Operators of shopping centres, cinemas and indoor parks want to sell fresh cotton candy without an attendant. They need a robot kiosk that takes payment, makes a shaped candy on a stick in view of the buyer and hands it over. Children will lean on it and reach into it, so nobody may be able to touch hot or moving machinery. One person refills and cleans it, without mains water or a drain.

The maker is a sheet-metal and vending-machine shop. It has no press tools for panels and can afford only a few small plastic moulds.

| Need | Target or limit |
|---|---|
| Yearly volume | 300 |
| Overall size, with sign | 1,650 wide, 850 deep, 3,000 mm high |
| Delivery, sign taken off | through a doorway 850 wide and 2,100 mm high |
| Mass, stocked | 450 kg |
| Supply | 230 V, 10 A socket; 2,200 W at most |
| Candy | up to 250 mm across, 150 mm along the stick, 0.1 kg |
| Stick | paper, 7 x 260 mm |
| Choice | six sugars, two toppings |
| Time for one candy | 120 s |
| Stock between visits | 250 candies at 30 g of sugar |
| Payment | notes up to 77 x 156 mm, and cards, on the MDB bus |
| Name on the sign | all letters above 1,700 mm, to show over a queue |
| Rough handling | 100 N by hand on any shut door or on the sign |
| Place | indoors, level floor, 10 to 30 °C |
| Standards | IEC 60335-1 and 60335-2-75; food-safe sugar path |

**Design reasoning**

Positions are in millimetres: x to the right along the front, y back from the front face, z up from the floor.

**Keeping the buyer away from the heat**

1. *Two rooms, never open together.* One chamber with one door would put a hand within reach of a cup at 190 °C and 3,500 rpm. So a partition at x 577 separates the making chamber from a pickup bay, with a 380 x 434 hatchway between them. The arm swings the candy through and the inner door closes over the stick, which passes a 10 mm slot. Only then does the outer door open. The stick runs at y 240 and the hatchway's front edge is at y 90, so a 250 mm candy clears it by 150 - 125 = 25 mm.

2. *Doors that press only lightly.* A screw drive could push a door down on a hand. Here a self-locking winch lifts each 5 mm polycarbonate panel by a rope, so it closes only by its weight: 398 x 525 x 5 mm at 1.2 g/cm³ is 1.25 kg, or 12 N. Lifting takes 12 N x 14.6 mm = 0.18 N m of the winch's 1 N m. A light curtain watches the outer door. A sprung bolt locks each shut door, and the safety relay needs at least one of them bolted.

**Winding and handing over**

3. *A jointed arm.* The candy is wound at x 1,170 and the fresh stick waits at x 440. A gantry would need about 730 mm of rail through the hatchway, and the inner door couldn't shut. An arm of 180 and 168 mm links, with the stick's tip 351 mm past the wrist, reaches 699 mm and folds back out of the way. A fourth axis twirls the stick.

   Estimated masses are 0.8 kg (upper link, elbow drive), 0.7 kg (forearm, wrist drive) and 0.6 kg (spindle). With everything level and the candy 271 mm past the wrist:

   | Axis | Needed | Rated |
   |---|---|---|
   | Shoulder | 9.81 x (0.8 x 0.18 + 0.7 x 0.35 + 0.6 x 0.39 + 0.1 x 0.62) = 6.7 N m | 8 N m |
   | Elbow | 9.81 x (0.7 x 0.17 + 0.6 x 0.21 + 0.1 x 0.44) = 2.8 N m | 4 N m |
   | Wrist | 9.81 x (0.6 x 0.04 + 0.1 x 0.27) = 0.5 N m | 3 N m |
   | Twirl, to 400 rpm in 1 s | 0.03 N m | 0.13 N m |

   The shoulder's spare 1.3 N m brings the arm's 0.24 kg m² to 60°/s in 0.2 s. The links are 36 x 10 mm aluminium: as wide as the gearboxes they carry, and thick enough for keys and sunk screw heads.

4. *Sticks from below.* Sticks stored in the chamber would collect sugar. They lie in a bin under the bay. A grooved roller releases one a turn and an ejector pushes it into a holder, which turns upright, travels 270 mm and lifts the stick through the bay floor. The lift moves about 1 kg (10 N) with a 170 N drive. The traverse moves about 4 kg, 4 N at 1 m/s², with 60 N. The turn needs about 0.02 N m of 0.4 N m.

**Melting and feeding sugar**

5. *Induction heating.* Heaters inside a spinning cup need slip rings among syrup and wash water. A fixed coil under a magnetic 430 stainless cup needs none. Cup and lid weigh about 0.9 kg, so heating by 170 K takes at least 0.9 x 460 x 170 / 1,200 W = 59 s. A 1,600 W module would need only 44 s, but at full load it would take the kiosk over its 2,200 W. The 0.3 N m motor spins them up in about 2 s.

6. *Sugar up through the spindle.* A funnel above the cup would stand where the stick winds. Instead a blower carries sugar through a fixed 8 mm pipe inside the hollow spindle. Melt leaves by 24 slits, each 5 x 0.3 mm.

7. *Eight equal dosers.* Six feed the head and two drop toppings. A wheel has eight pockets of 0.57 cm³. At 0.85 g/cm³ and 20 rpm it delivers 78 g/min, so 30 g takes 23 s. Each canister holds 2 litres.

8. *Air and washing.* A fan is to send about 120 m³/h of filtered air up round the cup. Round the head, the narrowest place is between the 110 mm coil former and the bowl's baffle, 178 mm inside: 154 cm², so 2.2 m/s. After each candy, water from a 20 litre can rinses the spinning cup and drains to a 10 litre can.

**A cabinet without press tools**

9. *The skin carries the load.* A tube frame would still need skins. Folded 2 mm shells, partition and back wall are welded to a 5 mm base pan. Bent 25 mm tubes round the front edges, which would otherwise need pressing. The wide white door hangs on two pivots, and a 30 x 10 mm bar under the lower one takes its weight to the base.

10. *A sign that comes off.* The cloud stands on a 140 x 60 x 3 mm post held by four M8 bolts. An 8 mm plate, 653 mm long, spreads its load from the partition to the right shoulder of the shell. At 100 N sideways I estimate about 60 MPa there, still to be tested.

**Wires and hoses**

11. *Electrics behind the back wall.* They stay dry there, on one panel wired on the bench. The leads of the arm's three moving motors end at a socket on the shoulder box, and conduit runs on along the links, 12 mm thick as far as the elbow. Door leads have slack loops. Earth straps cross the two large doors' hinges and the head's rubber mounts. The stop circuit cuts winches, bolts and valve at once, and heat and motion 2 s later, so that the arm can settle on its rest. The head still coasts then and the cup stays hot, so the hinged doors need locks that hold until all motion has ended, and the white one until the cup is safe to touch as well. How long that takes must be measured, and each refill will have to wait for it.

**Making**

- Cabinet, brackets and bin: laser-cut steel, folded where needed, then powder-coated or zinc-plated.
- Sugar and water path: mainly 304 stainless steel, acetal, polycarbonate and PTFE. The bowl is spun.
- Lit trim: acrylic routed from the back, so that grooves and screws stay hidden.
- Clouds: ABS, vacuum-formed over one tool each.
- Arm links milled; caps, socket, cup and spindle turned.
- Moulds only for the motor cover and the canister lid.
- Bought: motors, gearboxes, guides, glass, locks, payment units, screen, pumps, power supplies.

**Assembly and service**

1. Weld and coat the cabinet; fit casters and fixed trim.
2. Fit the shoulder, then the head built on its plate, then deck and bowl.
3. Fit fan, dosers and water system.
4. Fit lift doors, stick bin and handler; slide in the bay liner.
5. Hang the arm, then screw on the wired panel.
6. Hang the doors while they stand open; bolt on the sign.

Canisters lift off with their bases for washing. The water cans slide out at the front.

**Check against the brief**

- Size: met, within 1,650 x 850 x 3,000. 1,455 wide over star and side frame, 756 deep over letters and rear lock, 2,580 high.
- Doorway, 850 x 2,100: met. Without the sign it is 742 deep and about 1,890 high.
- Mass: about 380 kg stocked, an estimate; to be weighed.
- Supply: not shown yet. Heater and supplies are rated 1,200 + 450 + 150 = 1,800 W at their outputs. I assume efficiencies of only 85 % for the heater and 80 % for the supplies; full load on all of them then draws 1,200 / 0.85 + 600 / 0.8 = 2,162 W. With a 1,600 W heater it would be 2,632 W. The 2 % left rests on my assumptions, and 10 A needs a power factor of at least 2,162 / 2,300 = 0.94. Both must be measured, and the heater turned down if either fails.
- Choice: met, with six sugar and two topping dosers.
- Candy size: 250 mm passes the hatchway (1) and the 369 x 492 pickup opening; whether the head winds 250 x 150 mm is to be tested.
- Time: about 105 s expected, of which 59 - 44 = 15 s is the price of the 1,200 W heater; to be tested.
- Stock: met for sugar (12 litres, 10 kg, 340 candies if all colours sell alike) and for sticks (about 450). The waste can allows only 10 / 250 = 40 ml a rinse; to be tested.
- Payment: met. The note mouth is 79 wide for 77, the stacker 165 high for 156, and the card reader shares the MDB bus.
- One person, no mains water or drain: two cans serve, but lifting the full one, 21 kg, is to be tried.
- 300 a year: the shop's hours aren't worked out yet.
- Sign: met. The lowest letters start at 1,870, above 1,700.
- 100 N by hand: to be tested, tipping included. At the sign's top it makes 258 N m, against feet 464 apart in depth.
- Hot and moving machinery: not met for anyone who opens a hinged door while the head coasts or the cup is hot. Where each lock seats, which signals show that the head stands still and the cup is cool, and how the doors open in a power cut have to be worked out. Nor is it shown for a buyer at the bay: a child's finger may pass the inner door's 10 mm slot or the floor's 16 mm hole, and only the controller holds arm and lift still. The gaps must shrink, or the relay must cut those drives while brakes, still to be added, hold arm and lift.
- Temperature and standards: to be tested.

Weak spots still open: the arm has no brakes or encoders, so it sinks in a power cut and must home again. Operators must be asked if they can live with that; if not, it needs brakes. It can also reach past the chamber's walls, and only the controller keeps the stick off them; end stops must be designed.

I haven't yet put the door locks into the model below. It can't be released without them.

design.py (build123d, millimetres) builds the pieces and their assembly, and ends with product, the parts list, where each made piece names the folder of its shop programs. Its other words: bodies: what moves as one, the first standing still; joins: how the copies of a body hold; joints: a tree, each at 0 in the pose drawn; stops: copies that meet at the end of a range; couples: gears, screws, belts and cables; cables: drawn only; order: each copy with the way it comes from, and how far; show: about six seconds of the product at work; yearly: how many are made in a year; spec: the ratings, loads, sizes and flows of such a product; drives: what moves each axis; tools: tool points with their payload. Part 1 of 6:

FILE: design.py
"""Cotton candy vending kiosk: cabinet, lit trim, four-axis arm, stick handler, spinning head, dosers, lift doors and electrics."""

import math

from build123d import *


# ---------------------------------------------------------------- modelling aids
CUT = Mode.SUBTRACT
RIGHT, LEFT, BACK, FRONT, UP, DOWN = (1, 0, 0), (-1, 0, 0), (0, 1, 0), (0, -1, 0), (0, 0, 1), (0, 0, -1)
CLEAR = {3: 3.4, 4: 4.5, 5: 5.5, 6: 6.6, 8: 9}  # clearance holes; a hole at a screw's own size is tapped
PITCH = {3: 0.5, 4: 0.7, 5: 0.8, 6: 1, 8: 1.25, 12: 1.75, 16: 1.5}
LEAD_CHAMFER = 0.5  # at the mouths of fitting bores, and on shaft ends and pilots


def polar(r, angle, centre=(0, 0)):
    return centre[0] + r * math.cos(math.radians(angle)), centre[1] + r * math.sin(math.radians(angle))


def ring_of(diameter, count, start=0, centre=(0, 0)):
    return [polar(diameter / 2, start + 360 * k / count, centre) for k in range(count)]


def corners(width, height, centre=(0, 0)):
    return [(centre[0] + i * width / 2, centre[1] + j * height / 2) for i in (-1, 1) for j in (-1, 1)]


def facing(point, way):
    """A place whose +z points that way."""
    return Plane(origin=point, z_dir=way).location


def on_front(y, x=0, z=0, angle=0):
    """A place on a plane parallel to the front: +x right, +y up, +z toward the buyer."""
    return Plane.XZ.offset(-y).location * Location((x, z, 0), (0, 0, angle))


def spot(place, x=0, y=0, z=0):
    return tuple((place * Pos(x, y, z)).position)


def on(place, points, z=0, under=False):
    """Places for screws at points of a face, heads along its +z, or along its -z from under it."""
    return [place * Location((x, y, z), (180 * under, 0, 0)) for x, y in points]


def rounded(points):
    """A polygon; a third number rounds that corner."""
    ends = []
    for before, here, after in zip([points[-1], *points], points, [*points[1:], points[0]]):
        p, r = Vector(*here[:2]), here[2] if len(here) > 2 else 0
        a, b = (Vector(*before[:2]) - p).normalized(), (Vector(*after[:2]) - p).normalized()
        half = math.radians(a.get_angle(b)) / 2
        ends.append((p + a * (r / math.tan(half)), p + (a + b).normalized() * (r / math.sin(half) - r), p + b * (r / math.tan(half))) if r else (p,))
    with BuildSketch() as s:
        with BuildLine():
            for this, following in zip(ends, [*ends[1:], ends[0]]):
                if len(this) == 3:
                    ThreePointArc(*this)
                if (this[-1] - following[0]).length > 1e-6:
                    Line(this[-1], following[0])
        make_face()
    return s.sketch


def oblong(x0, x1, y0, y1, r=0):
    return rounded([(x0, y0, r), (x1, y0, r), (x1, y1, r), (x0, y1, r)])


def pane(shape, grow=0):
    """A round-cornered opening (middle, middle, width, height, radius), grown all round."""
    x, y, w, h, r = shape
    return oblong(x - w / 2 - grow, x + w / 2 + grow, y - h / 2 - grow, y + h / 2 + grow, r + grow)


def strip(points, t, r=None):
    """The section of a bent sheet: the points lie on one face, the metal to their left; r is the inside radius of each bend."""
    radii = r if isinstance(r, tuple) else (r or t,) * (len(points) - 2)
    ways = [(Vector(*b) - Vector(*a)).normalized() for a, b in zip(points, points[1:])]
    lefts = [Vector(-w.Y, w.X) for w in ways]
    near, far = [], []
    for k, p in enumerate(points):
        a, b = lefts[max(k - 1, 0)], lefts[min(k, len(lefts) - 1)]
        q, turn = Vector(*p) + (a + b) * (t / (1 + a.dot(b))), a.cross(b).Z
        inside = radii[k - 1] if abs(turn) > 1e-6 else 0
        near.append((*p, inside and inside + t * (turn > 0)))
        far.append((q.X, q.Y, inside and inside + t * (turn < 0)))
    return rounded(near + far[::-1])


def lobes(circles, blend, bar=None):
    """Overlapping circles (x, y, r), and a bar (x, y, length, width, angle), with the notches between them rounded."""
    with BuildSketch() as s:
        for x, y, r in circles:
            with Locations((x, y)):
                Circle(r + blend)
        if bar:
            with Locations(bar[:2]):
                SlotOverall(bar[2] + 2 * blend, bar[3] + 2 * blend, rotation=bar[4])
    return Face(s.wire().offset_2d(-blend))


def along_x(sketch, x0, x1, mode=Mode.ADD):
    """Extrudes a sketch drawn in (y, z)."""
    extrude(Plane.YZ.offset(x0) * sketch, x1 - x0, dir=RIGHT, mode=mode)


def along_y(sketch, y0, y1, mode=Mode.ADD):
    """Extrudes a sketch drawn in (x, z)."""
    extrude(Plane.XZ.offset(-y0) * sketch, y1 - y0, dir=BACK, mode=mode)


def along_z(sketch, z0, z1, mode=Mode.ADD):
    extrude(Plane.XY.offset(z0) * sketch, z1 - z0, dir=UP, mode=mode)


def block(x0, x1, y0, y1, z0, z1, mode=Mode.ADD):
    with Locations((x0, y0, z0)):
        Box(x1 - x0, y1 - y0, z1 - z0, align=Align.MIN, mode=mode)


def rods(d, starts, way, length, mode=Mode.ADD):
    with Locations(*[facing(p, way) for p in starts]):
        Cylinder(d / 2, length, align=(Align.CENTER, Align.CENTER, Align.MIN), mode=mode)


def holes_x(d, points, x0, x1):
    rods(d, [(x0, y, z) for y, z in points], RIGHT, x1 - x0, CUT)


def holes_y(d, points, y0, y1):
    rods(d, [(x, y0, z) for x, z in points], BACK, y1 - y0, CUT)


def holes_z(d, points, z0, z1):
    rods(d, [(x, y, z0) for x, y in points], UP, z1 - z0, CUT)


def disc(d, z0, z1, at=(0, 0)):
    rods(d, [(*at, z0)], UP, z1 - z0)


def turned(profile, mode=Mode.ADD):
    """Revolves a half section of (radius, z) points about z."""
    revolve(Plane.XZ * rounded(profile), Axis.Z, mode=mode)


def countersink(d, points, way, c=LEAD_CHAMFER):
    """Chamfers the mouths of bores that run that way from the points."""
    with Locations(*[facing(p, way) for p in points]):
        Cone(d / 2 + c, d / 2 - 0.5, c + 0.5, align=(Align.CENTER, Align.CENTER, Align.MIN), mode=CUT)


def spigot(d, z0, z1, c=LEAD_CHAMFER):
    """A shaft or pilot on z, with a chamfer at its upper end."""
    turned([(0, z0), (d / 2, z0), (d / 2, z1 - c), (d / 2 - c, z1), (0, z1)])


def bent_tube(d, wall, start, heading, moves):
    """Sweeps a tube in the xy plane through moves: a length, or (angle, radius) for a bend to the left."""
    point, edges = Vector(*start), []
    section = Plane(origin=point, z_dir=(*polar(1, heading), 0))
    for move in moves:
        if isinstance(move, tuple):
            angle, r = move
            centre = polar(r, heading + 90, (point.X, point.Y))
            middle, end = (Vector(*polar(r, heading - 90 + a, centre)) for a in (angle / 2, angle))
            edges.append(Edge.make_three_point_arc(point, middle, end))
            heading += angle
        else:
            end = point + Vector(*polar(move, heading))
            edges.append(Edge.make_line(point, end))
        point = end
    sweep(Face(Wire.make_circle(d / 2, section), [Wire.make_circle(d / 2 - wall, section)]), Wire(edges))


def tray(x0, x1, y0, y1, z, depth, t):
    """A sheet whose upper face is at z, with four flanges folded down and relieved corners."""
    relief = 2 * t + 1
    along_y(strip([(x1, z - depth), (x1, z), (x0, z), (x0, z - depth)], t), y0 + relief, y1 - relief)
    along_x(strip([(y1, z - depth), (y1, z), (y0, z), (y0, z - depth)], t), x0 + relief, x1 - relief)


def tapped(d, points, z0, z1, male=False):
    """The threads of a bought piece, along its z."""
    return [{"male": male, "d": d, "pitch": PITCH[d], "from": [x, y, z0], "to": [x, y, z1]} for x, y in points]


# ---------------------------------------------------------------- standard parts
def make_screw(standard, d, length):
    """ISO 4762 cap, ISO 7380 button, ISO 7045 pan and ISO 4017 hexagon screws."""
    head, high = {"ISO4762": ({3: 5.5, 4: 7, 5: 8.5, 6: 10, 8: 13}[d], d), "ISO7380": ({3: 5.7, 4: 7.6, 5: 9.5, 6: 10.5, 8: 14}[d], 0.55 * d),
                  "ISO7045": (5.6 if d == 3 else 2 * d, 2.4 if d == 3 else 3.1), "ISO4017": (5.5, 2)}[standard]
    with BuildPart() as p:
        disc(d, -length, 0)
        if standard == "ISO4017":
            along_z(rounded(ring_of(head / math.cos(math.pi / 6), 6)), 0, high)
        else:
            crown = head / 2 - 0.3 if standard == "ISO4762" else head / 4
            turned([(0, 0), (head / 2, 0), (head / 2, high * (0.9 if standard == "ISO4762" else 0.25)), (crown, high), (0, high)])
            along_z(rounded(ring_of(0.7 * d, 6)), high / 2, high, CUT)
    return p.part


def make_nut(d, thin=False):
    """ISO 4032 nuts and ISO 4035 thin nuts."""
    flats, high = {4: 7, 6: 10, 8: 13}[d], d / 2 if thin else {4: 3.2, 6: 5.2}[d]
    with BuildPart() as p:
        along_z(rounded(ring_of(flats / math.cos(math.pi / 6), 6)), 0, high)
        holes_z(d, [(0, 0)], 0, high)
    return p.part


CLINCH_D, CLINCH_BODY = {3: 4.2, 4: 5.4, 5: 6.4}, {3: (6.3, 1.5), 4: (7.9, 2), 5: (8.7, 2)}  # self-clinching nuts: shank; body and its height


def make_clinch_nut(d):
    body, high = CLINCH_BODY[d]
    with BuildPart() as p:
        disc(body, 0, high)
        disc(CLINCH_D[d], -0.9, 0)
        holes_z(d, [(0, 0)], -0.9, high)
    return p.part


def make_sleeve(d, bore, z0, z1):
    """Washers, studs, standoffs, set screws, magnets, bearing rings and other plain rounds."""
    with BuildPart() as p:
        disc(d, z0, z1)
        if bore:
            holes_z(bore, [(0, 0)], z0, z1)
    return p.part


def make_o_ring(inside, cord):
    with BuildPart() as p:
        Torus((inside + cord) / 2, cord / 2)
    return p.part


STANDOFF_D = {3: 4.2, 4: 7.1}  # shanks of self-clinching standoffs


# ---------------------------------------------------------------- cabinet
WIDTH, DEPTH, BOTTOM, TOP = 1340, 630, 20, 1700
T = 2  # cabinet sheet
R_TOP_LEFT, R_LOW_LEFT, R_TOP_RIGHT, R_LOW_RIGHT, R_DOOR_CORNER = 60, 150, 110, 55, 54
TUBE, TUBE_WALL, EDGE = 25, 2, 16  # the tube that rounds the front's edges; its axis lies EDGE inside the outline
TUBE_Y, SHELL_Y = T + TUBE / 2, 19
PICKUP_EDGE = T + TUBE / 2  # the purple front's tube lies against its shell, and is welded to it
SEAM = 577  # right face of the partition, and of the purple front
DOOR_X = SEAM + 2
DOOR_CORNER_X = DOOR_X + R_DOOR_CORNER
PAN = (165, 1270, 34, DEPTH - 4)  # raised base that hides the casters
PAN_Z, PAN_T = 73, 5
CASTERS = [(x, y) for x in (250, 1206) for y in (98, 562)]  # 59 from the pan's flanges, and a wheel sweeps 57
CASTER_HOLES, CASTER_TRAIL, CASTER_WHEEL, CASTER_KEY = 42, 35, 42, 14  # a hexagon key winds each foot through a hole in the pan
PARTITION_TABS, WALL_TABS, TAB_W, TAB_H = (150, 450), (800, 1100), 40, 4  # they locate the walls in the pan for welding
FLOOR, DECK, CEILING, WALL_Y, APRON_Y = 490, 530, 1170, 550, 55
RAMP = (875, 927)
BAY_X, BAY_Y, BAY_R = 60, 505, 20
BAY_TOP_T, BAY_TAB_W, BAY_TAB_H, BAY_TAB_HOLE, BAY_TAB_Z = 3, 30, 30, 5.5, CEILING + 20  # the bay's ceiling and its two tabs
BAY_WASHER = (9, 4.3, 0.8)  # ISO 7089 M4
BAY_TOP = (BAY_X - 8, SEAM - 22, 20, BAY_Y + BAY_TAB_W)  # left, right, front, rear
FRONT_TAB, REAR_TAB = (BAY_TOP[1] - BAY_TAB_W / 2, BAY_TAB_Z), (BAY_TOP[3] - BAY_TAB_W / 2, BAY_TAB_Z)
# openings: middle, middle, width, height, corner radius
WINDOW, WINDOW_BAND = (952, 834, 590, 480, 150), 55
SIDE_WINDOW, SIDE_BAND = (312, 834, 326, 486, 120), 52
BAY_WINDOW, BAY_BAND = (250, 822, 276, 494, 130), 45
PICKUP, PICKUP_BAND = (299, 820, 369, 492, 156), 59
SCREEN, SCREEN_BAND = (1010, 1373, 430, 260, 5), 32
HATCHWAY = (280, 908, 380, 434, 6)  # in the partition; it passes a candy 280 across
HATCHWAY_FRAME = (62, 535, 668, 1150)
SERVICE = (57, 537, 80, 480, 567)  # service door: left, right, bottom, hollow of the top edge, its tips
SERVICE_R, SERVICE_SWEEP, SERVICE_T, SERVICE_LAP = 100, 215, 15, 22
SERVICE_LOCK = (288, 423)
REAR_WAY = (660, 870, 1230, 1480, 20)
REAR_LAP, REAR_T = 15, 60  # rear door
REAR_LOCK = (1222, 900)
MAIN_LOCK = (96, 300)  # on the partition, reached through the service door
LOCK_D, LOCK_FLATS, LOCK_CAM = 19, 16, 50  # standard 19 mm cam lock hole
PIVOT, RIB_Z, RIB_T, LUG_T, WASHER_T = (1299, 15), (470, 1195), 5, 10, 1.6  # concealed pivots of the white door
STILE, STILE_Z = (20, 40, 2), (PAN_Z + 5, 1620)  # box tube
RIB_X, RIB_HOLE = DOOR_X + 2 + STILE[0], (618, 20)
BUFFER_X, BUFFER_T = 680, 5  # a nose on each rib meets a rubber buffer before the door can touch its switch
STOP_BUTTON, RESET_BUTTON, BUTTON_D = (1314, 1500), (1314, 1440), 22  # standard 22 mm buttons on the back, reached from the right side
REAR_SWITCH, REAR_SWITCH_L = (1274, REAR_LOCK[1] - 45), 70
NOTE_SLOT, CARD = (671, 1435), (674, 1275)
SPLASH = (983, 1294, 536, 1160)  # plate on the chamber's back wall, behind the head
SPLASH_SCREWS = [(x, z) for x in (1120, SPLASH[1] - 12) for z in (SPLASH[2] + 12, SPLASH[3] - 12)]
WALL_PLATE = (684, 781, 968, 1120)
WALL_PLATE_SCREWS = [(x, WALL_PLATE[3] - 15) for x in (WALL_PLATE[0] + 15, WALL_PLATE[1] - 15)]
CAMERA = ((WALL_PLATE[0] + WALL_PLATE[1]) / 2, 1070)
UPPER_WAY, LOWER_WAY = (970, 1490, 660, 280, 20), (935, 240, 670, 220, 20)  # service openings of the back wall
HARNESS_HOLES = [(590, 330), (590, 1400)]  # through the partition
MAINS_GLAND, EARTH_STUD, MAINS_PLUG = (760, 98), (800, 98), (900, 672, 18)
DOOR_EARTH, REAR_EARTH, HEAD_EARTH = (1255, 14), (90, 620), (-62, 25)  # studs for the earth straps


def outline(x0, x1, inset, z0=None):
    """The cabinet's front view between two x, drawn in by inset, and cut off below at z0."""
    low, high = z0 or BOTTOM + inset, TOP - inset
    left = [(x0, high), (x0, low)] if x0 else [(inset, high, R_TOP_LEFT - inset), (inset, low, R_LOW_LEFT - inset)]
    right = [(x1, low), (x1, high)] if x1 else [(WIDTH - inset, low, 0 if z0 else R_LOW_RIGHT - inset), (WIDTH - inset, high, R_TOP_RIGHT - inset)]
    return rounded(left + right)


def frame_screws(shape, out, sides=True):
    """Screw places on a line that runs round an opening."""
    x, y, w, h, r = shape
    bends = [polar(r + out, 45 + 90 * k, (x + i * (w / 2 - r), y + j * (h / 2 - r))) for k, (i, j) in enumerate(((1, 1), (-1, 1), (-1, -1), (1, -1)))]
    return bends + [(x, y + j * (h / 2 + out)) for j in (-1, 1)] + [(x + i * (w / 2 + out), y) for i in (-1, 1) if sides]


def lock_hole(x, y):
    with BuildSketch() as s:
        with Locations((x, y)):
            Circle(LOCK_D / 2 + 0.15)
            Rectangle(LOCK_FLATS + 0.3, 2 * LOCK_D, mode=Mode.INTERSECT)
    return s.sketch


def make_base_pan():
    with BuildPart() as p:
        tray(*PAN, PAN_Z, PAN_Z - BOTTOM - T, PAN_T)
        holes_z(CLEAR[5], [h for c in CASTERS for h in corners(CASTER_HOLES, CASTER_HOLES, c)], PAN_Z - PAN_T, PAN_Z)
        holes_z(5, BIN_SCREWS, PAN_Z - PAN_T, PAN_Z)
        holes_z(CASTER_KEY, CASTERS, PAN_Z - PAN_T, PAN_Z)
        for y in PARTITION_TABS:
            block(SEAM - T, SEAM - T + PAN_T, y - TAB_W / 2 - 0.15, y + TAB_W / 2 + 0.15, PAN_Z - PAN_T, PAN_Z, CUT)
        for x in WALL_TABS:
            block(x - TAB_W / 2 - 0.15, x + TAB_W / 2 + 0.15, WALL_Y, WALL_Y + PAN_T, PAN_Z - PAN_T, PAN_Z, CUT)
        holes_z(4, TRAVERSE_BRACKET_SCREWS + PUMP_SCREWS + VALVE_SCREWS + SPEAKER_SCREWS, PAN_Z - PAN_T, PAN_Z)
        holes_z(3, TRAVERSE_RAIL_SCREWS, PAN_Z - PAN_T, PAN_Z)
        holes_z(54, SPEAKERS, PAN_Z - PAN_T, PAN_Z)
    return p.part


def make_main_shell():
    with BuildPart() as p:
        along_y(strip([(PAN[1] - PAN_T, BOTTOM), (WIDTH, BOTTOM), (WIDTH, TOP), (SEAM - 1, TOP)], T, (R_LOW_RIGHT - T, R_TOP_RIGHT - T)), SHELL_Y, DEPTH)
        along_x(pane(SIDE_WINDOW), WIDTH - T, WIDTH, CUT)
        holes_x(CLEAR[4], SIDE_FRAME_SCREWS, WIDTH - T, WIDTH)
        holes_z(CLEAR[8], FOOT_BOLTS, TOP - T, TOP)
        holes_z(20, [POST_MIDDLE], TOP - T, TOP)
    return p.part


def make_pickup_shell():
    with BuildPart() as p:
        along_y(strip([(SEAM - 1, TOP), (0, TOP), (0, BOTTOM), (PAN[0] + 25, BOTTOM)], T, (R_TOP_LEFT - T, R_LOW_LEFT - T)), TUBE_Y, DEPTH)
        along_x(pane(BAY_WINDOW), 0, T, CUT)
        holes_x(CLINCH_D[4], BAY_FRAME_SCREWS, 0, T)
    return p.part


def make_partition():
    front, rear, top = T, DEPTH - T, TOP - T
    with BuildPart() as p:
        along_x(rounded([(front, PAN_Z), (rear, PAN_Z), (rear, top), (30, top), (30, top - 30, 3), (front, top - 30)]), SEAM - T, SEAM)
        for y in PARTITION_TABS:
            block(SEAM - T, SEAM, y - TAB_W / 2, y + TAB_W / 2, PAN_Z - TAB_H, PAN_Z)
        along_x(pane(HATCHWAY), SEAM - T, SEAM, CUT)
        along_x(lock_hole(*MAIN_LOCK), SEAM - T, SEAM, CUT)
        holes_x(40, HARNESS_HOLES, SEAM - T, SEAM)
        holes_x(CLEAR[5], SHOULDER_BOLTS, SEAM - T, SEAM)
        holes_x(4, INNER_DOOR.studs, SEAM - T, SEAM)
        holes_x(STANDOFF_D[4], INNER_DOOR.stops, SEAM - T, SEAM)
        holes_x(CLINCH_D[4], [REAR_TAB], SEAM - T, SEAM)
    return p.part


def make_back_wall():
    with BuildPart() as p:
        along_y(outline(SEAM, 0, T, PAN_Z), WALL_Y, WALL_Y + T)
        for x in WALL_TABS:
            block(x - TAB_W / 2, x + TAB_W / 2, WALL_Y, WALL_Y + T, PAN_Z - TAB_H, PAN_Z)
        for way in (UPPER_WAY, LOWER_WAY):
            along_y(pane(way), WALL_Y, WALL_Y + T, CUT)
        holes_y(CLINCH_D[4], SPLASH_SCREWS + WALL_PLATE_SCREWS, WALL_Y, WALL_Y + T)
        holes_y(22, [CAMERA, ARM_CABLE_HOLE], WALL_Y, WALL_Y + T)
        holes_y(CLINCH_D[5], PANEL_SCREWS, WALL_Y, WALL_Y + T)
        holes_y(AIR_HOSE + 4, [FAN_OUTLET, AIR_INLET], WALL_Y, WALL_Y + T)
        holes_y(22, SUGAR_TUBE_HOLES, WALL_Y, WALL_Y + T)
    return p.part


def make_rear_frame():
    with BuildPart() as p:
        along_y(outline(0, 0, T), DEPTH - T, DEPTH)
        along_y(pane(REAR_WAY), DEPTH - T, DEPTH, CUT)
        along_y(oblong(REAR_LOCK[0] + LOCK_CAM - 11, WIDTH - 40, REAR_LOCK[1] - 60, REAR_LOCK[1] + 40, 4), DEPTH - T, DEPTH)  # keeper of the lock's cam
        holes_y(8.3, [REAR_SWITCH], DEPTH - T, DEPTH)
        holes_y(BUTTON_D + 0.3, [STOP_BUTTON, RESET_BUTTON], DEPTH - T, DEPTH)
        holes_y(16.3, [MAINS_GLAND], DEPTH - T, DEPTH)
        holes_y(6, [EARTH_STUD], DEPTH - T, DEPTH)
    return p.part


def service_outline(inset):
    left, right, bottom, hollow, tip = SERVICE
    middle, half = (left + right) / 2, (right - left) / 2
    flat = half - math.sqrt(SERVICE_SWEEP**2 - (SERVICE_SWEEP - tip + hollow) ** 2)
    with BuildSketch() as s:
        add(rounded([(left + inset, tip), (left + inset, bottom + inset, SERVICE_R - inset), (right - inset, bottom + inset, SERVICE_R - inset), (right - inset, tip)]))
        with Locations((middle, hollow + SERVICE_SWEEP)):
            SlotCenterToCenter(2 * flat, 2 * (SERVICE_SWEEP + inset), mode=CUT)
        fillet(s.vertices().group_by(Axis.Y)[-1], 4)
    return s.sketch


def make_pickup_front():
    edge, low, high = PICKUP_EDGE, BOTTOM + PICKUP_EDGE, TOP - PICKUP_EDGE
    with BuildPart() as p:
        along_y(rounded([(edge, high, R_TOP_LEFT - edge), (edge, low, R_LOW_LEFT - edge), (SEAM, low), (SEAM, high - 40), (DOOR_CORNER_X - 28, high - 40), (DOOR_CORNER_X - 28, high)]), 0, T)
        holes_y(2 * R_DOOR_CORNER + 4, [(DOOR_CORNER_X, TOP - EDGE - R_DOOR_CORNER)], 0, T)
        along_y(pane(PICKUP), 0, T, CUT)
        along_y(service_outline(SERVICE_LAP), 0, T, CUT)
        holes_y(CLEAR[4], PICKUP_SCREWS + RAINBOW_SCREWS + SMALL_CLOUD_POSTS, 0, T)
        holes_y(WIRE_HOLE, PICKUP_WIRES, 0, T)
        holes_y(8.3, [SERVICE_SWITCH], 0, T)
        holes_y(4, [*OUTER_DOOR.studs, FRONT_TAB], 0, T)
        holes_y(STANDOFF_D[4], OUTER_DOOR.stops, 0, T)
    return p.part


PICKUP_TUBE = ((DOOR_CORNER_X - 14, TOP - PICKUP_EDGE), 180,
               [DOOR_CORNER_X - 14 - R_TOP_LEFT, (90, R_TOP_LEFT - PICKUP_EDGE), TOP - BOTTOM - R_TOP_LEFT - R_LOW_LEFT, (90, R_LOW_LEFT - PICKUP_EDGE), SEAM - R_LOW_LEFT])
DOOR_TUBE = ((DOOR_X, BOTTOM + EDGE), 0, [WIDTH - R_LOW_RIGHT - DOOR_X, (90, R_LOW_RIGHT - EDGE), TOP - BOTTOM - R_LOW_RIGHT - R_TOP_RIGHT, (90, R_TOP_RIGHT - EDGE), WIDTH - R_TOP_RIGHT - DOOR_CORNER_X + 11])


def make_pickup_tube():
    with BuildPart() as p:
        bent_tube(TUBE, TUBE_WALL, *PICKUP_TUBE)
    return p.part


def make_door_tube():
    with BuildPart() as p:
        bent_tube(TUBE, TUBE_WALL, *DOOR_TUBE)
    return p.part


BAY_LEDGE_W, BAY_LEDGE_Y = 90, BAY_WINDOW[0]  # the blue box slides in on two ledges


def make_bay_liner():
    with BuildPart() as p:
        along_z(strip([(BAY_X, T + 0.5), (BAY_X, BAY_Y), (SEAM - T - 1, BAY_Y)], T, BAY_R), FLOOR, CEILING)
        along_x(pane(BAY_WINDOW), BAY_X - T, BAY_X, CUT)
    return p.part


def make_bay_reveal():
    """Half of the lining of the deep left window; two meet at its top and bottom."""
    _, _, w, h, r = BAY_WINDOW
    with BuildPart() as p:
        along_x(strip([(0.1, h / 2), (w / 2, h / 2), (w / 2, -h / 2), (0.1, -h / 2)], T, r), T, BAY_X - T - 0.5)
    return p.part


def make_bay_floor():
    with BuildPart() as p:
        along_z(oblong(BAY_X - 8, SEAM - T - 0.5, T + 0.5, BAY_Y + 8, 3), FLOOR - T, FLOOR)
        holes_z(CLEAR[4], LINER_SCREWS, FLOOR - T, FLOOR)
        holes_z(16, [(FEED_X, STICK_Y)], FLOOR - T, FLOOR)
        holes_z(WIRE_HOLE, [FLOOR_WIRE], FLOOR - T, FLOOR)
    return p.part


def make_bay_ceiling():
    """It stops short of the front and of the partition, where the lift doors rise. It carries their bolts, so a tab beside the tracks ties it to each of the two walls"""
    left, right, front, rear = BAY_TOP
    t, wall, top = BAY_TOP_T, SEAM - T, CEILING + BAY_TAB_H
    tab_x, tab_y, front_bend, rear_bend = right - BAY_TAB_W, rear - BAY_TAB_W, T + 2 * t, wall - 2 * t
    with BuildPart() as p:
        along_z(rounded([(left, front, 3), (tab_x, front, 5), (tab_x, front_bend), (right, front_bend), (right, tab_y, 5), (rear_bend, tab_y), (rear_bend, rear), (left, rear, 3)]), CEILING, CEILING + t)
        along_x(strip([(T, top), (T, CEILING), (front, CEILING)], t), tab_x, right)
        along_y(strip([(right, CEILING), (wall, CEILING), (wall, top)], t), tab_y, rear)
        holes_y(BAY_TAB_HOLE, [FRONT_TAB], T, T + t)
        holes_x(BAY_TAB_HOLE, [REAR_TAB], wall - t, wall)
        holes_z(CLEAR[4], BOLT_SCREWS, CEILING, CEILING + t)
        holes_z(WIRE_HOLE, BOLT_WIRES, CEILING, CEILING + t)
    return p.part


def make_hatchway_frame():
    with BuildPart() as p:
        along_x(oblong(*HATCHWAY_FRAME, 3), SEAM, SEAM + 6)
        along_x(pane(HATCHWAY), SEAM, SEAM + 6, CUT)
    return p.part


APRON_BOTTOM, LEDGE_W, LEDGE_L, LEDGE_HOLE = 365, 24, 260, 15
DECK_FOOT = [(RAMP[0] - 22, y) for y in (100, 300, 500)]
DECK_LEDGE_Y = 270
LINER_SCREWS = [(x, BAY_LEDGE_Y + dy) for x in (T + BAY_LEDGE_W - LEDGE_W + LEDGE_HOLE, SEAM - T - LEDGE_HOLE) for dy in (-100, 100)]
DECK_SCREWS = [(WIDTH - T - LEDGE_HOLE, DECK_LEDGE_Y + dy) for dy in (-100, 100)]


def make_chamber_floor():
    with BuildPart() as p:
        along_y(strip([(SEAM, FLOOR - T), (RAMP[0], FLOOR - T), (RAMP[0], FLOOR - 30)], T), APRON_Y, WALL_Y)
        holes_z(CLINCH_D[4], DECK_FOOT, FLOOR - T, FLOOR)
    return p.part


def make_deck():
    """Its seams to the walls are sealed with silicone"""
    with BuildPart() as p:
        along_y(strip([(RAMP[0] - 34, FLOOR), (RAMP[0] + 4, FLOOR), (RAMP[1], DECK - T), (WIDTH - T - 0.5, DECK - T)], T), APRON_Y + 0.5, WALL_Y - 0.5)
        holes_z(CLEAR[4], DECK_FOOT + DECK_SCREWS, FLOOR - 1, DECK)
        holes_z(BOWL_D + 5, [HEAD], DECK - T, DECK)
    return p.part


def make_air_box():
    """With apron, back wall, shell and deck it encloses the head's drive, so that the fan's air can leave only upward round the cup"""
    with BuildPart() as p:
        along_y(strip([(WIDTH - T, AIR_BOX_Z), (AIR_BOX_X, AIR_BOX_Z), (AIR_BOX_X, DECK - T - 0.5)], T), APRON_Y, WALL_Y)
        holes_z(40, [AIR_BOX_WAY], AIR_BOX_Z - T, AIR_BOX_Z)
        holes_z(16, AIR_BOX_HOLES, AIR_BOX_Z - T, AIR_BOX_Z)
    return p.part


def make_apron():
    right = WIDTH - T
    with BuildPart() as p:
        along_y(rounded([(SEAM, APRON_BOTTOM), (right, APRON_BOTTOM), (right, DECK), (RAMP[1], DECK), (RAMP[0], FLOOR), (SEAM, FLOOR)]), APRON_Y - T, APRON_Y)
        holes_y(8.3, [DOOR_SWITCH], APRON_Y - T, APRON_Y)
    return p.part


DOOR_SWITCH, SERVICE_SWITCH = (640, RIB_Z[0] + RIB_T / 2), (SERVICE[1] - 12, 300)
SWITCH_L, SWITCH_OUT = 30, (6, 11, REAR_T - T - 2)  # their nuts set them 2 from the white door's rib, and from the faces of the service door and the rear door


def ledge_holes(width=LEDGE_W):
    return [(width - LEDGE_W + LEDGE_HOLE, dy) for dy in (-100, 100)]


def make_ledge(width=LEDGE_W):
    """An angle on a wall at x = 0, whose top at z = 0 carries a deck."""
    with BuildPart() as p:
        along_y(strip([(width, 0), (0, 0), (0, -LEDGE_W)], T), -LEDGE_L / 2, LEDGE_L / 2)
        holes_z(CLINCH_D[4], ledge_holes(width), -T, 0)
    return p.part


def make_ceiling():
    with BuildPart() as p:
        along_x(strip([(APRON_Y - T, CEILING + 45), (APRON_Y - T, CEILING), (WALL_Y, CEILING)], T), SEAM, WIDTH - T)
        along_z(pane((*FAN, FAN_W - 40, FAN_W - 40, 10)), CEILING, CEILING + T, CUT)
        holes_z(CLEAR[4], FAN_SCREWS, CEILING, CEILING + T)
        holes_z(CLINCH_D[4], KNIFE_SCREWS + LAMP_SCREWS, CEILING, CEILING + T)
        holes_z(16, [LAMP, *TOPPING_DROPS], CEILING, CEILING + T)
    return p.part


def make_splash_plate():
    with BuildPart() as p:
        along_y(oblong(*SPLASH, 3), WALL_Y - T, WALL_Y)
        holes_y(CLEAR[4], SPLASH_SCREWS, WALL_Y - T, WALL_Y)
    return p.part


def make_wall_plate():
    with BuildPart() as p:
        along_y(oblong(*WALL_PLATE, 3), WALL_Y - 3, WALL_Y)
        holes_y(CLEAR[4], WALL_PLATE_SCREWS, WALL_Y - 3, WALL_Y)
        holes_y(12, [CAMERA], WALL_Y - 3, WALL_Y)
    return p.part


def make_caster_plate():
    high = PAN_Z - PAN_T
    with BuildPart() as p:
        along_z(oblong(-27.5, 27.5, -27.5, 27.5, 5), high - 8, high)
        holes_z(5, corners(CASTER_HOLES, CASTER_HOLES), high - 8, high)
        holes_z(16.1, [(0, 0)], high - 8, high)
    return p.part


def make_caster():
    """The swivel of a levelling caster, with its foot wound down; foot, fork and wheel are one solid"""
    high = PAN_Z - PAN_T
    with BuildPart() as p:
        turned([(0, 0), (17, 0), (17, 8), (8, 10), (8, 26), (24, 30), (24, high - 8), (8, high - 8), (8, high - 1), (0, high - 1)])
        block(-14, 14, 10, CASTER_TRAIL, 22, high - 12)
        rods(CASTER_WHEEL, [(-10, CASTER_TRAIL, 24)], RIGHT, 20)
        along_z(rounded(ring_of(8 / math.cos(math.pi / 6), 6)), high - 9, high, CUT)
    return p.part


# ---------------------------------------------------------------- swinging doors
def make_door_skin():
    low, high, right = BOTTOM + EDGE, TOP - EDGE, WIDTH - EDGE
    with BuildPart() as p:
        along_y(rounded([(DOOR_X, high, R_DOOR_CORNER), (DOOR_X, low), (right, low, R_LOW_RIGHT - EDGE), (right, high, R_TOP_RIGHT - EDGE)]), 0, T)
        for way in (WINDOW, SCREEN, (*NOTE_SLOT, NOTE_W + 2, 106, 3)):
            along_y(pane(way), 0, T, CUT)
        holes_y(CLEAR[4], WINDOW_SCREWS + SCREEN_SCREWS + NOTE_SCREWS + CARD_SCREWS + FIGURE_SCREWS, 0, T)
        holes_y(WIRE_HOLE, DOOR_WIRES, 0, T)
    return p.part


def make_door_rib():
    """It stiffens the white door and carries its pivot."""
    x, y = PIVOT
    with BuildPart() as p:
        along_z(rounded([(RIB_X, T), (x + 10, T), (x + 10, y + 10, 9), (x - 60, y + 10, 20), (x - 90, 45, 20), (RIB_X, 45, 3)]), 0, RIB_T)
        along_z(oblong(BUFFER_X - 15, BUFFER_X + 15, 35, APRON_Y - T - BUFFER_T, 2), 0, RIB_T)
        holes_z(8.2, [PIVOT], 0, RIB_T)
        holes_z(6, [DOOR_EARTH], 0, RIB_T)
        holes_z(16, [RIB_HOLE], 0, RIB_T)
    return p.part


def make_door_stile():
    """It keeps the white door's free edge from bending and twisting."""
    w, d, wall = STILE
    with BuildPart() as p:
        along_z(pane((0, 0, w, d, 2 * wall)), *STILE_Z)
        along_z(pane((0, 0, w, d, 2 * wall), -wall), *STILE_Z, CUT)
    return p.part


def make_pivot_lug():
    x, y = PIVOT
    with BuildPart() as p:
        along_z(rounded([(x - 80, APRON_Y - T), (x - 80, y - 9, 20), (x + 9, y - 9, 8.5), (x + 9, y + 9, 8.5), (x - 30, y + 9, 8), (x - 30, APRON_Y - T)]), -LUG_T, 0)
        holes_z(6, [PIVOT], -LUG_T, 0)
    return p.part


HINGE_POST = (30, 10)  # a flat bar under the lower lug takes the door's weight to the base
HINGE_POST_AT, HINGE_POST_H = (PIVOT[0] - 55, APRON_Y - T - HINGE_POST[1] / 2), RIB_Z[0] - WASHER_T - LUG_T - PAN_Z


def make_hinge_post():
    with BuildPart() as p:
        along_z(pane((0, 0, *HINGE_POST, 0)), 0, HINGE_POST_H)
    return p.part


def make_pivot_screw():
    """ISO 7379 shoulder screw, 8 x 8."""
    with BuildPart() as p:
        turned([(0, -9.5), (3, -9.5), (3, 0), (4, 0), (4, 8), (6.5, 8), (6.5, 13.5), (0, 13.5)])
    return p.part


KEEPER_X, KEEPER_Z = SEAM + 10, MAIN_LOCK[1] + 34


def make_keeper():
    """The main lock's cam rises in front of its hook."""
    hook = MAIN_LOCK[0] + 9
    with BuildPart() as p:
        along_z(rounded([(KEEPER_X + 14, T), (KEEPER_X + 50, T), (KEEPER_X + 34, hook + 16, 6), (KEEPER_X, hook + 16, 3), (KEEPER_X, hook, 3), (KEEPER_X + 14, hook, 3)]), 0, RIB_T)
    return p.part


def make_service_face():
    with BuildPart() as p:
        along_y(service_outline(0), -SERVICE_T, T - SERVICE_T)
        along_y(lock_hole(*SERVICE_LOCK), -SERVICE_T, T - SERVICE_T, CUT)
    return p.part


def make_service_rim():
    left, right, bottom, _, tip = SERVICE
    with BuildPart() as p:
        along_y(strip([(left, tip - 14), (left, bottom), (right, bottom), (right, tip - 14)], T, SERVICE_R - T), T - SERVICE_T, -1)
    return p.part


def make_service_top_rim():
    left, right, _, hollow, tip = SERVICE
    whole = math.acos(1 - (tip - hollow) / SERVICE_SWEEP)
    flat, angle = (right - left) / 2 - SERVICE_SWEEP * math.sin(whole), whole - math.radians(5)
    corner, middle = SERVICE_SWEEP * math.tan(angle / 2), (left + right) / 2
    half = [polar(corner + 6, math.degrees(angle), (flat + corner, hollow)), (flat + corner, hollow)]
    with BuildPart() as p:
        along_y(strip([(middle + x, z) for x, z in half] + [(middle - x, z) for x, z in half[::-1]], T, SERVICE_SWEEP), T - SERVICE_T, -1)
    return p.part


REAR_DOOR = (REAR_WAY[0] - REAR_WAY[2] / 2 - REAR_LAP, REAR_WAY[0] + REAR_WAY[2] / 2 + REAR_LAP, REAR_WAY[1] - REAR_WAY[3] / 2 - 5, REAR_WAY[1] + REAR_WAY[3] / 2 + REAR_LAP)
REAR_VENTS = [(x, z + 16 * k) for x in (760, 920, 1080) for z in (220, 1420) for k in range(6)]


def make_rear_door():
    """Drawn as seen from the rear, its face on z = 0; it closes the live panel and the head's belt off"""
    x0, x1, z0, z1 = REAR_DOOR
    with BuildPart() as p:
        tray(-x1, -x0, z0, z1, 0, REAR_T - 1, T)
        along_z(lock_hole(-REAR_LOCK[0], REAR_LOCK[1]), -T, 0, CUT)
        holes_z(6, [(-REAR_EARTH[0], REAR_EARTH[1])], -T, 0)
        for x, z in REAR_VENTS:
            along_z(pane((-x, z, 120, 5, 2.5)), -T, 0, CUT)
    return p.part


SERVICE_HINGE, REAR_HINGE = (6.5, 10, 30, 5.5, 14), (10, 16, 50, 9, 22)  # weld-on hinges: axis to foot, diameter, length of a half, pin and its length


LUG_BAR, LUG_PLAY, LUG_REACH = (5, 40), 1.5, 12  # flat bars on the doors reach under the top edges of their openings, so that a shut door can't be lifted off
SERVICE_LUG_L, REAR_LUG_L = SERVICE_T + LUG_REACH, REAR_T + LUG_REACH
SERVICE_LUG = (345, T - SERVICE_T, SERVICE[3] - SERVICE_LAP - LUG_PLAY - LUG_BAR[1] / 2)
REAR_LUGS = [(x, DEPTH - T - LUG_REACH, REAR_WAY[1] + REAR_WAY[3] / 2 - LUG_PLAY - LUG_BAR[1] / 2) for x in (120, 1200)]


def make_door_lug(length):
    with BuildPart() as p:
        along_y(pane((0, 0, *LUG_BAR, 0)), 0, length)
    return p.part


def make_hinge_half(sizes, pin):
    foot, d, length, pin_d, pin_l = sizes
    with BuildPart() as p:
        z0, z1 = (-length, 0) if pin else (0, length)
        disc(d, z0, z1)
        block(0, foot, -0.3 * d, 0.3 * d, z0, z1)
        rods(pin_d if pin else pin_d + 0.1, [(0, 0, 0)], UP, pin_l if pin else pin_l + 1, Mode.ADD if pin else CUT)
    return p.part


def make_lock_barrel(length):
    """Cam lock: its flange lies on z = 0, its nut under a 2 mm sheet."""
    with BuildPart() as p:
        disc(LOCK_D, -length, 0)
        block(-LOCK_FLATS / 2, LOCK_FLATS / 2, -LOCK_D, LOCK_D, -length, 0, Mode.INTERSECT)
        turned([(0, 0), (16, 0), (16, 2), (14, 4), (0, 4)])
        holes_z(10.1, [(0, 0)], -length, 4)
    return p.part


def make_lock_plug(length):
    with BuildPart() as p:
        disc(10, -length - 0.2, 4)
        block(-3, 3, -3, 3, -length - 2.2, -length - 0.2)
        block(-0.6, 0.6, -3.5, 3.5, -4, 4, CUT)
    return p.part


def make_lock_cam():
    with BuildPart() as p:
        along_z(oblong(-8, 8, -8, LOCK_CAM, 4), -2, 0)
        block(-3, 3, -3, 3, -2, 0, CUT)
    return p.part


# ---------------------------------------------------------------- lit trim: drawn as seen from the front, its back on z = 0
FRAME_T, BEZEL_T, SIDE_T, FIGURE_T, LETTER_T, RAINBOW_T = 20, 15, 15, 15, 20, 20
GLASS_T, GLASS_LAP, REBATE, TAPE_T = 5, 10, 6, 1.4  # panes lie on squeezed foam tape
GLASS_PLAY, SETTING_BLOCK_L = 3, 14  # room round each pane, which stands on rubber blocks
NOTE_W, NOTE_DEPTH, NOTE_MOUTH, CASH_BOX_H = 86, 105, 79, 165  # for notes of 77 x 156 at most
GROOVE, GROOVE_DEPTH, LAMP_D, WIRE_HOLE, TRIM_THREAD = 10, 8, 22, 10, 11  # room for LEDs, their leads and the M4 screws
WINDOW_SCREWS, PICKUP_SCREWS = frame_screws(WINDOW, 22), frame_screws(PICKUP, 22, False)[:-1]  # none where the lift door's tracks and rope nut pass
SIDE_FRAME_SCREWS, BAY_FRAME_SCREWS = frame_screws(SIDE_WINDOW, 30), frame_screws(BAY_WINDOW, 27)
SCREEN_SCREWS = corners(SCREEN[2] + 20, 200, SCREEN[:2])
WINDOW_GROOVE, PICKUP_GROOVE, SCREEN_GROOVE = 36, 40, 17  # from the opening to the LED groove
WINDOW_WIRE = (WINDOW[0] + 100, WINDOW[1] + WINDOW[3] / 2 + WINDOW_GROOVE + GROOVE / 2)
PICKUP_WIRE = (PICKUP[0] + 20, PICKUP[1] - PICKUP[3] / 2 - PICKUP_GROOVE - GROOVE / 2)
SCREEN_WIRE = (SCREEN[0] + 100, SCREEN[1] + SCREEN[3] / 2 + SCREEN_GROOVE + GROOVE / 2)
NOTE_SCREWS, CARD_SCREWS = corners(60, 120, NOTE_SLOT), corners(56, 80, CARD)


def frame(shape, band, t, screws, glazed=False, groove=None):
    along_z(pane(shape, band), 0, t)
    along_z(pane(shape), 0, t, CUT)
    if glazed:
        along_z(pane(shape, GLASS_LAP + GLASS_PLAY), 0, REBATE, CUT)
    if groove:
        along_z(Face(pane(shape, groove + GROOVE).wire(), [pane(shape, groove).wire()]), 0, GROOVE_DEPTH, CUT)
    holes_z(4, screws, 0, TRIM_THREAD)


def make_window_frame():
    with BuildPart() as p:
        frame(WINDOW, WINDOW_BAND, FRAME_T, WINDOW_SCREWS, True, WINDOW_GROOVE)
    return p.part


def make_pickup_frame():
    with BuildPart() as p:
        frame(PICKUP, PICKUP_BAND, FRAME_T, PICKUP_SCREWS, False, PICKUP_GROOVE)
    return p.part


def make_screen_bezel():
    with BuildPart() as p:
        along_z(pane((*SCREEN[:2], SCREEN[2] + 2 * SCREEN_BAND, SCREEN[3] + 2 * SCREEN_BAND, 22)), 0, BEZEL_T)
        along_z(pane(SCREEN), 0, BEZEL_T, CUT)
        along_z(Face(pane(SCREEN, SCREEN_GROOVE + GROOVE).wire(), [pane(SCREEN, SCREEN_GROOVE).wire()]), 0, GROOVE_DEPTH, CUT)
        holes_z(4, SCREEN_SCREWS, 0, TRIM_THREAD)
    return p.part


def make_side_frame():
    with BuildPart() as p:
        frame(SIDE_WINDOW, SIDE_BAND, SIDE_T, SIDE_FRAME_SCREWS, True)
    return p.part


def make_bay_frame():
    """The left window's frame is screwed on from outside"""
    with BuildPart() as p:
        along_z(pane(BAY_WINDOW, BAY_BAND), -SIDE_T, 0)
        along_z(pane(BAY_WINDOW), -SIDE_T, 0, CUT)
        along_z(pane(BAY_WINDOW, GLASS_LAP + GLASS_PLAY), -REBATE, 0, CUT)
        holes_z(CLEAR[4], BAY_FRAME_SCREWS, -SIDE_T, 0)
    return p.part


def make_glass(shape):
    with BuildPart() as p:
        along_z(pane(shape, GLASS_LAP), 0, GLASS_T)
    return p.part


def make_tape(shape):
    with BuildPart() as p:
        along_z(Face(pane(shape, GLASS_LAP - 1).wire(), [pane(shape, 1).wire()]), 0, TAPE_T)
    return p.part


def make_setting_block():
    with BuildPart() as p:
        block(-SETTING_BLOCK_L / 2, SETTING_BLOCK_L / 2, -GLASS_PLAY, 0, 0, GLASS_T)
    return p.part


def make_wire_bush():
    """Pressed in from behind, and flush under the trim."""
    r = WIRE_HOLE / 2
    with BuildPart() as p:
        turned([(r - 1, 0), (r + 0.1, 0), (r + 0.1, -T), (r + 2, -T), (r + 2, -T - 1), (r - 1, -T - 1)])
    return p.part


def make_grommet(hole, t=T):
    """Its groove takes a sheet between z = 0 and t."""
    r = hole / 2
    with BuildPart() as p:
        turned([(r - 1.2, -1.5), (r + 1, -1.5), (r + 1, 0), (r, 0), (r, t), (r + 1, t), (r + 1, t + 1.5), (r - 1.2, t + 1.5)])
    return p.part


def make_led_strip(shape, groove):
    with BuildPart() as p:
        along_z(Face(pane(shape, groove + GROOVE - 1).wire(), [pane(shape, groove + 1).wire()]), GROOVE_DEPTH - 3, GROOVE_DEPTH)
    return p.part


def lit_plate(sketch, t, screws, lamps):
    along_z(sketch, 0, t)
    holes_z(4, screws, 0, TRIM_THREAD)
    holes_z(LAMP_D, lamps, 0, GROOVE_DEPTH)


# clouds: lobes of (x, z, radius)
CLOUD = [(304, 2064, 220), (632, 2276, 174), (906, 2204, 130), (1108, 1978, 211), (878, 1917, 63), (663, 1909, 180), (590, 2080, 160), (830, 2050, 150)]
CLOUD_NOTCH = 5
SMALL_CLOUD = [(88, 1090, 79), (190, 1142, 96), (279, 1204, 119), (298, 1122, 96), (450, 1146, 102), (528, 1074, 43)]

CLOUD_Y, CLOUD_DEPTH, CLOUD_R, CLOUD_SHEET = 38, 80, 26, 4
SMALL_CLOUD_DEPTH, SMALL_CLOUD_R, SMALL_CLOUD_SHEET = 28, 12, 3
CLOUD_WALL, SMALL_CLOUD_WALL, DRAFT, RIM_GAP = 3.2, 2.3, 4, 0.3  # the walls as formed; the trimmed rims stand clear
CLOUD_POSTS = [(170, 2100), (630, 2370), (1220, 2020), (1130, 1830), (560, 1810), (910, 2290)]
SMALL_CLOUD_POSTS = [(210, 1160), (440, 1160)]
SPACER_D = 24


def cushion(circles, depth, edge, less=0):
    """The body of a cloud, with draft and a round shoulder; or what lies less under its skin."""
    with BuildPart() as p:
        extrude(lobes([(x, y, r - less) for x, y, r in circles], CLOUD_NOTCH + less), depth - less, dir=UP, taper=DRAFT)
        fillet(p.faces().sort_by(Axis.Z)[-1].edges(), edge - less)
    return p.part


def make_cloud():
    with BuildPart() as p:
        add(cushion(CLOUD, CLOUD_DEPTH, CLOUD_R))
        add(cushion(CLOUD, CLOUD_DEPTH, CLOUD_R, CLOUD_WALL), mode=CUT)
        split(bisect_by=Plane.XY.offset(RIM_GAP))
        holes_z(CLEAR[4], LETTER_SCREWS, CLOUD_DEPTH - 6, CLOUD_DEPTH)
        holes_z(WIRE_HOLE, LETTER_LAMPS, CLOUD_DEPTH - 6, CLOUD_DEPTH)
    return p.part


def make_small_cloud():
    with BuildPart() as p:
        add(cushion(SMALL_CLOUD, SMALL_CLOUD_DEPTH, SMALL_CLOUD_R))
        add(cushion(SMALL_CLOUD, SMALL_CLOUD_DEPTH, SMALL_CLOUD_R, SMALL_CLOUD_WALL), mode=CUT)
        split(bisect_by=Plane.XY.offset(RIM_GAP))
    return p.part


def spacer(length):
    turned([(0, 0), (SPACER_D / 2 - 0.5, 0), (SPACER_D / 2, 0.5), (SPACER_D / 2, length), (0, length)])
    holes_z(4, [(0, 0)], 0, 12)


def make_cloud_spacer():
    with BuildPart() as p:
        spacer(CLOUD_DEPTH - CLOUD_WALL)
    return p.part


def make_small_cloud_spacer():
    with BuildPart() as p:
        spacer(RAINBOW_T + SMALL_CLOUD_DEPTH - SMALL_CLOUD_WALL)
    return p.part


RAINBOW_SCREWS = [(130, 1250), (450, 1250), (140, 1480), (460, 1480), (190, 1620), (520, 1645)]
RAINBOW_WIRE, RAINBOW_LAMPS = (400, 1640), [(300, 1520), (400, 1380), (190, 1380)]  # the lead comes in above the lift door's travel
CHANNEL, CHANNEL_W, CHANNEL_DEPTH = [RAINBOW_WIRE, *RAINBOW_LAMPS], 8, 5  # it runs on from lamp to lamp in the rainbow's back
PICKUP_WIRES, FLOOR_WIRE = [PICKUP_WIRE, RAINBOW_WIRE], (PICKUP_WIRE[0], 10)


def make_rainbow():
    with BuildPart() as p:
        with BuildSketch() as s:
            with BuildLine():
                outer = ThreePointArc((30, 1130), (77, 1520), (243, 1890))
                inner = ThreePointArc((488, 1200), (511, 1520), (598, 1686))
                Polyline(outer @ 1, (480, 1935), (668, 1735), (660, 1716), inner @ 1)
                Polyline(inner @ 0, (170, 1200), (120, 1130), outer @ 0)
            make_face()
            for x, z, r in (CLOUD[0], CLOUD[5]):
                with Locations((x, z)):
                    Circle(r + 3, mode=CUT)
            add(oblong(440, 520, 1880, 1960, 6), mode=CUT)
            fillet(s.vertices().sort_by_distance((170, 1200, 0))[0], 10)
        lit_plate(s.sketch, RAINBOW_T, RAINBOW_SCREWS, RAINBOW_LAMPS)
        with BuildSketch() as channel:
            for a, b in zip(CHANNEL, CHANNEL[1:]):
                SlotCenterPoint((Vector(a) + Vector(b)) / 2, b, CHANNEL_W)
        along_z(channel.sketch, 0, CHANNEL_DEPTH, CUT)
    return p.part


# figures: lobes and stick, about their middles
FIGURE_MIDDLES = {"round": (735, 239), "heart": (951, 378), "flower": (1170, 238)}
DOOR_WIRES = [WINDOW_WIRE, SCREEN_WIRE, CARD, *FIGURE_MIDDLES.values()]
FIGURE_HOLES = [(-50, 20), (50, 20), (0, -55)]
FIGURE_SCREWS = [(x + dx, z + dz) for x, z in FIGURE_MIDDLES.values() for dx, dz in FIGURE_HOLES]
HEART = [(-54, 46, 63), (53, 54, 63), (-60, 7, 58), (67, 17, 54), (-52, -43, 44), (57, -33, 45), (4, -66, 59), (0, 0, 75)]


def make_round_figure():
    with BuildPart() as p:
        lit_plate(lobes([(0, 0, 119)], 5, (73, -128, 120, 26, -63)), FIGURE_T, FIGURE_HOLES, [(0, 0)])
    return p.part


def make_heart_figure():
    with BuildPart() as p:
        lit_plate(lobes(HEART, 5, (11, -148, 100, 18, -86)), FIGURE_T, FIGURE_HOLES, [(0, 0)])
    return p.part


def make_flower_figure():
    with BuildPart() as p:
        lit_plate(lobes([(0, 0, 90)] + [(x, y, 58) for x, y in ring_of(118, 6, 21)], 5, (-68, -104, 104, 18, 54)), FIGURE_T, FIGURE_HOLES, [(0, 0)])
    return p.part


# the sign's light-box letters: outline, counter, screws and lamp, from the lower left corner
LETTERS = {
    "small C": ([(0, 0, 56), (115, 0, 42), (115, 66, 6), (52, 66, 5), (52, 88, 5), (115, 88, 6), (115, 153, 42), (0, 153, 56)], None, [(72, 28), (86, 118)], (25, 77)),
    "O": ([(0, 0, 55), (111, 0, 55), (111, 153, 55), (0, 153, 55)], (55.5, 77, 20, 56, 10), [(55, 24), (22, 90)], (88, 70)),
    "T": ([(18, 0, 8), (92, 0, 8), (82, 102, 5), (110, 102, 8), (110, 153, 8), (0, 153, 8), (0, 102, 8), (28, 102, 5)], None, [(55, 24), (55, 118)], (55, 70)),
    "small N": ([(0, 0, 6), (42, 0, 6), (42, 66, 4.5), (78, 0, 6), (118, 0, 6), (118, 153, 6), (72, 153, 6), (72, 92, 4.5), (38, 153, 6), (0, 153, 6)], None, [(96, 14), (72, 44)], (97, 42)),
    "big C": ([(0, 0, 78), (158, 0, 55), (158, 86, 8), (72, 86, 5), (72, 112, 5), (158, 112, 8), (158, 197, 55), (0, 197, 78)], None, [(100, 42), (100, 156)], (35, 98)),
    "A": ([(0, 0, 12), (68, 0, 6), (80, 42, 4.5), (92, 0, 6), (162, 0, 12), (118, 197, 10), (44, 197, 10)], (81, 112, 16, 52, 8), [(48, 115), (90, 168)], (115, 62)),
    "big N": ([(0, 0, 10), (60, 0, 8), (60, 74, 4.5), (100, 0, 8), (158, 0, 10), (158, 197, 10), (96, 197, 8), (96, 124, 4.5), (56, 197, 8), (0, 197, 10)], None, [(29, 150), (128, 46)], (78, 99)),
    "D": ([(0, 0, 10), (153, 0, 92), (153, 195, 92), (0, 195, 10)], (74, 97, 24, 50, 12), [(32, 50), (32, 150)], (118, 97)),
    "Y": ([(39, 0, 10), (101, 0, 10), (101, 72, 8), (140, 90, 40), (140, 197, 8), (83, 197, 8), (83, 128, 12), (57, 128, 12), (57, 197, 8), (0, 197, 8), (0, 90, 40), (39, 72, 8)], None, [(70, 30), (28, 160)], (70, 98)),
}
UPPER_LINE, LOWER_LINE = 2080, 1870
WORDS = [("small C", 411, UPPER_LINE), ("O", 529, UPPER_LINE), ("T", 643, UPPER_LINE), ("T", 757, UPPER_LINE), ("O", 876, UPPER_LINE), ("small N", 991, UPPER_LINE),
         ("big C", 252, LOWER_LINE), ("A", 416, LOWER_LINE), ("big N", 587, LOWER_LINE), ("D", 767, LOWER_LINE), ("Y", 932, LOWER_LINE)]
LETTER_SCREWS = [(x + dx, z + dz) for name, x, z in WORDS for dx, dz in LETTERS[name][2]]
LETTER_LAMPS = [(x + LETTERS[name][3][0], z + LETTERS[name][3][1]) for name, x, z in WORDS]


def make_letter(name):
    shape, counter, screws, lamp = LETTERS[name]
    with BuildPart() as p:
        lit_plate(rounded(shape), LETTER_T, screws, [lamp])
        if counter:
            along_z(pane(counter), 0, LETTER_T, CUT)
    return p.part


POST, POST_X, POST_TOP, FOOT_T, ROOF_T = (140, 60, 3), 692, 2300, 6, 8
POST_MIDDLE = (POST_X, CLOUD_Y + T + POST[1] / 2)
FOOT = (POST_X - 100, POST_X + 100, 34, 150)
FOOT_BOLTS = [(POST_X + dx, y) for dx in (-86, 86) for y in (66, 132)]
POST_WIRE_Z = 2000
STALK_D, STALK_RUN, STALK_BEND, STALK_R, STALK_TIP = 32, 150, 24, 320, 100
STALK = ((0, 0), 180, [STALK_TIP, (STALK_BEND, STALK_R), STALK_RUN])
STALK_HOLES, STALK_ACCESS = (9, 24), 9  # from the tip; the screws go in through the rear wall and clamp the front one
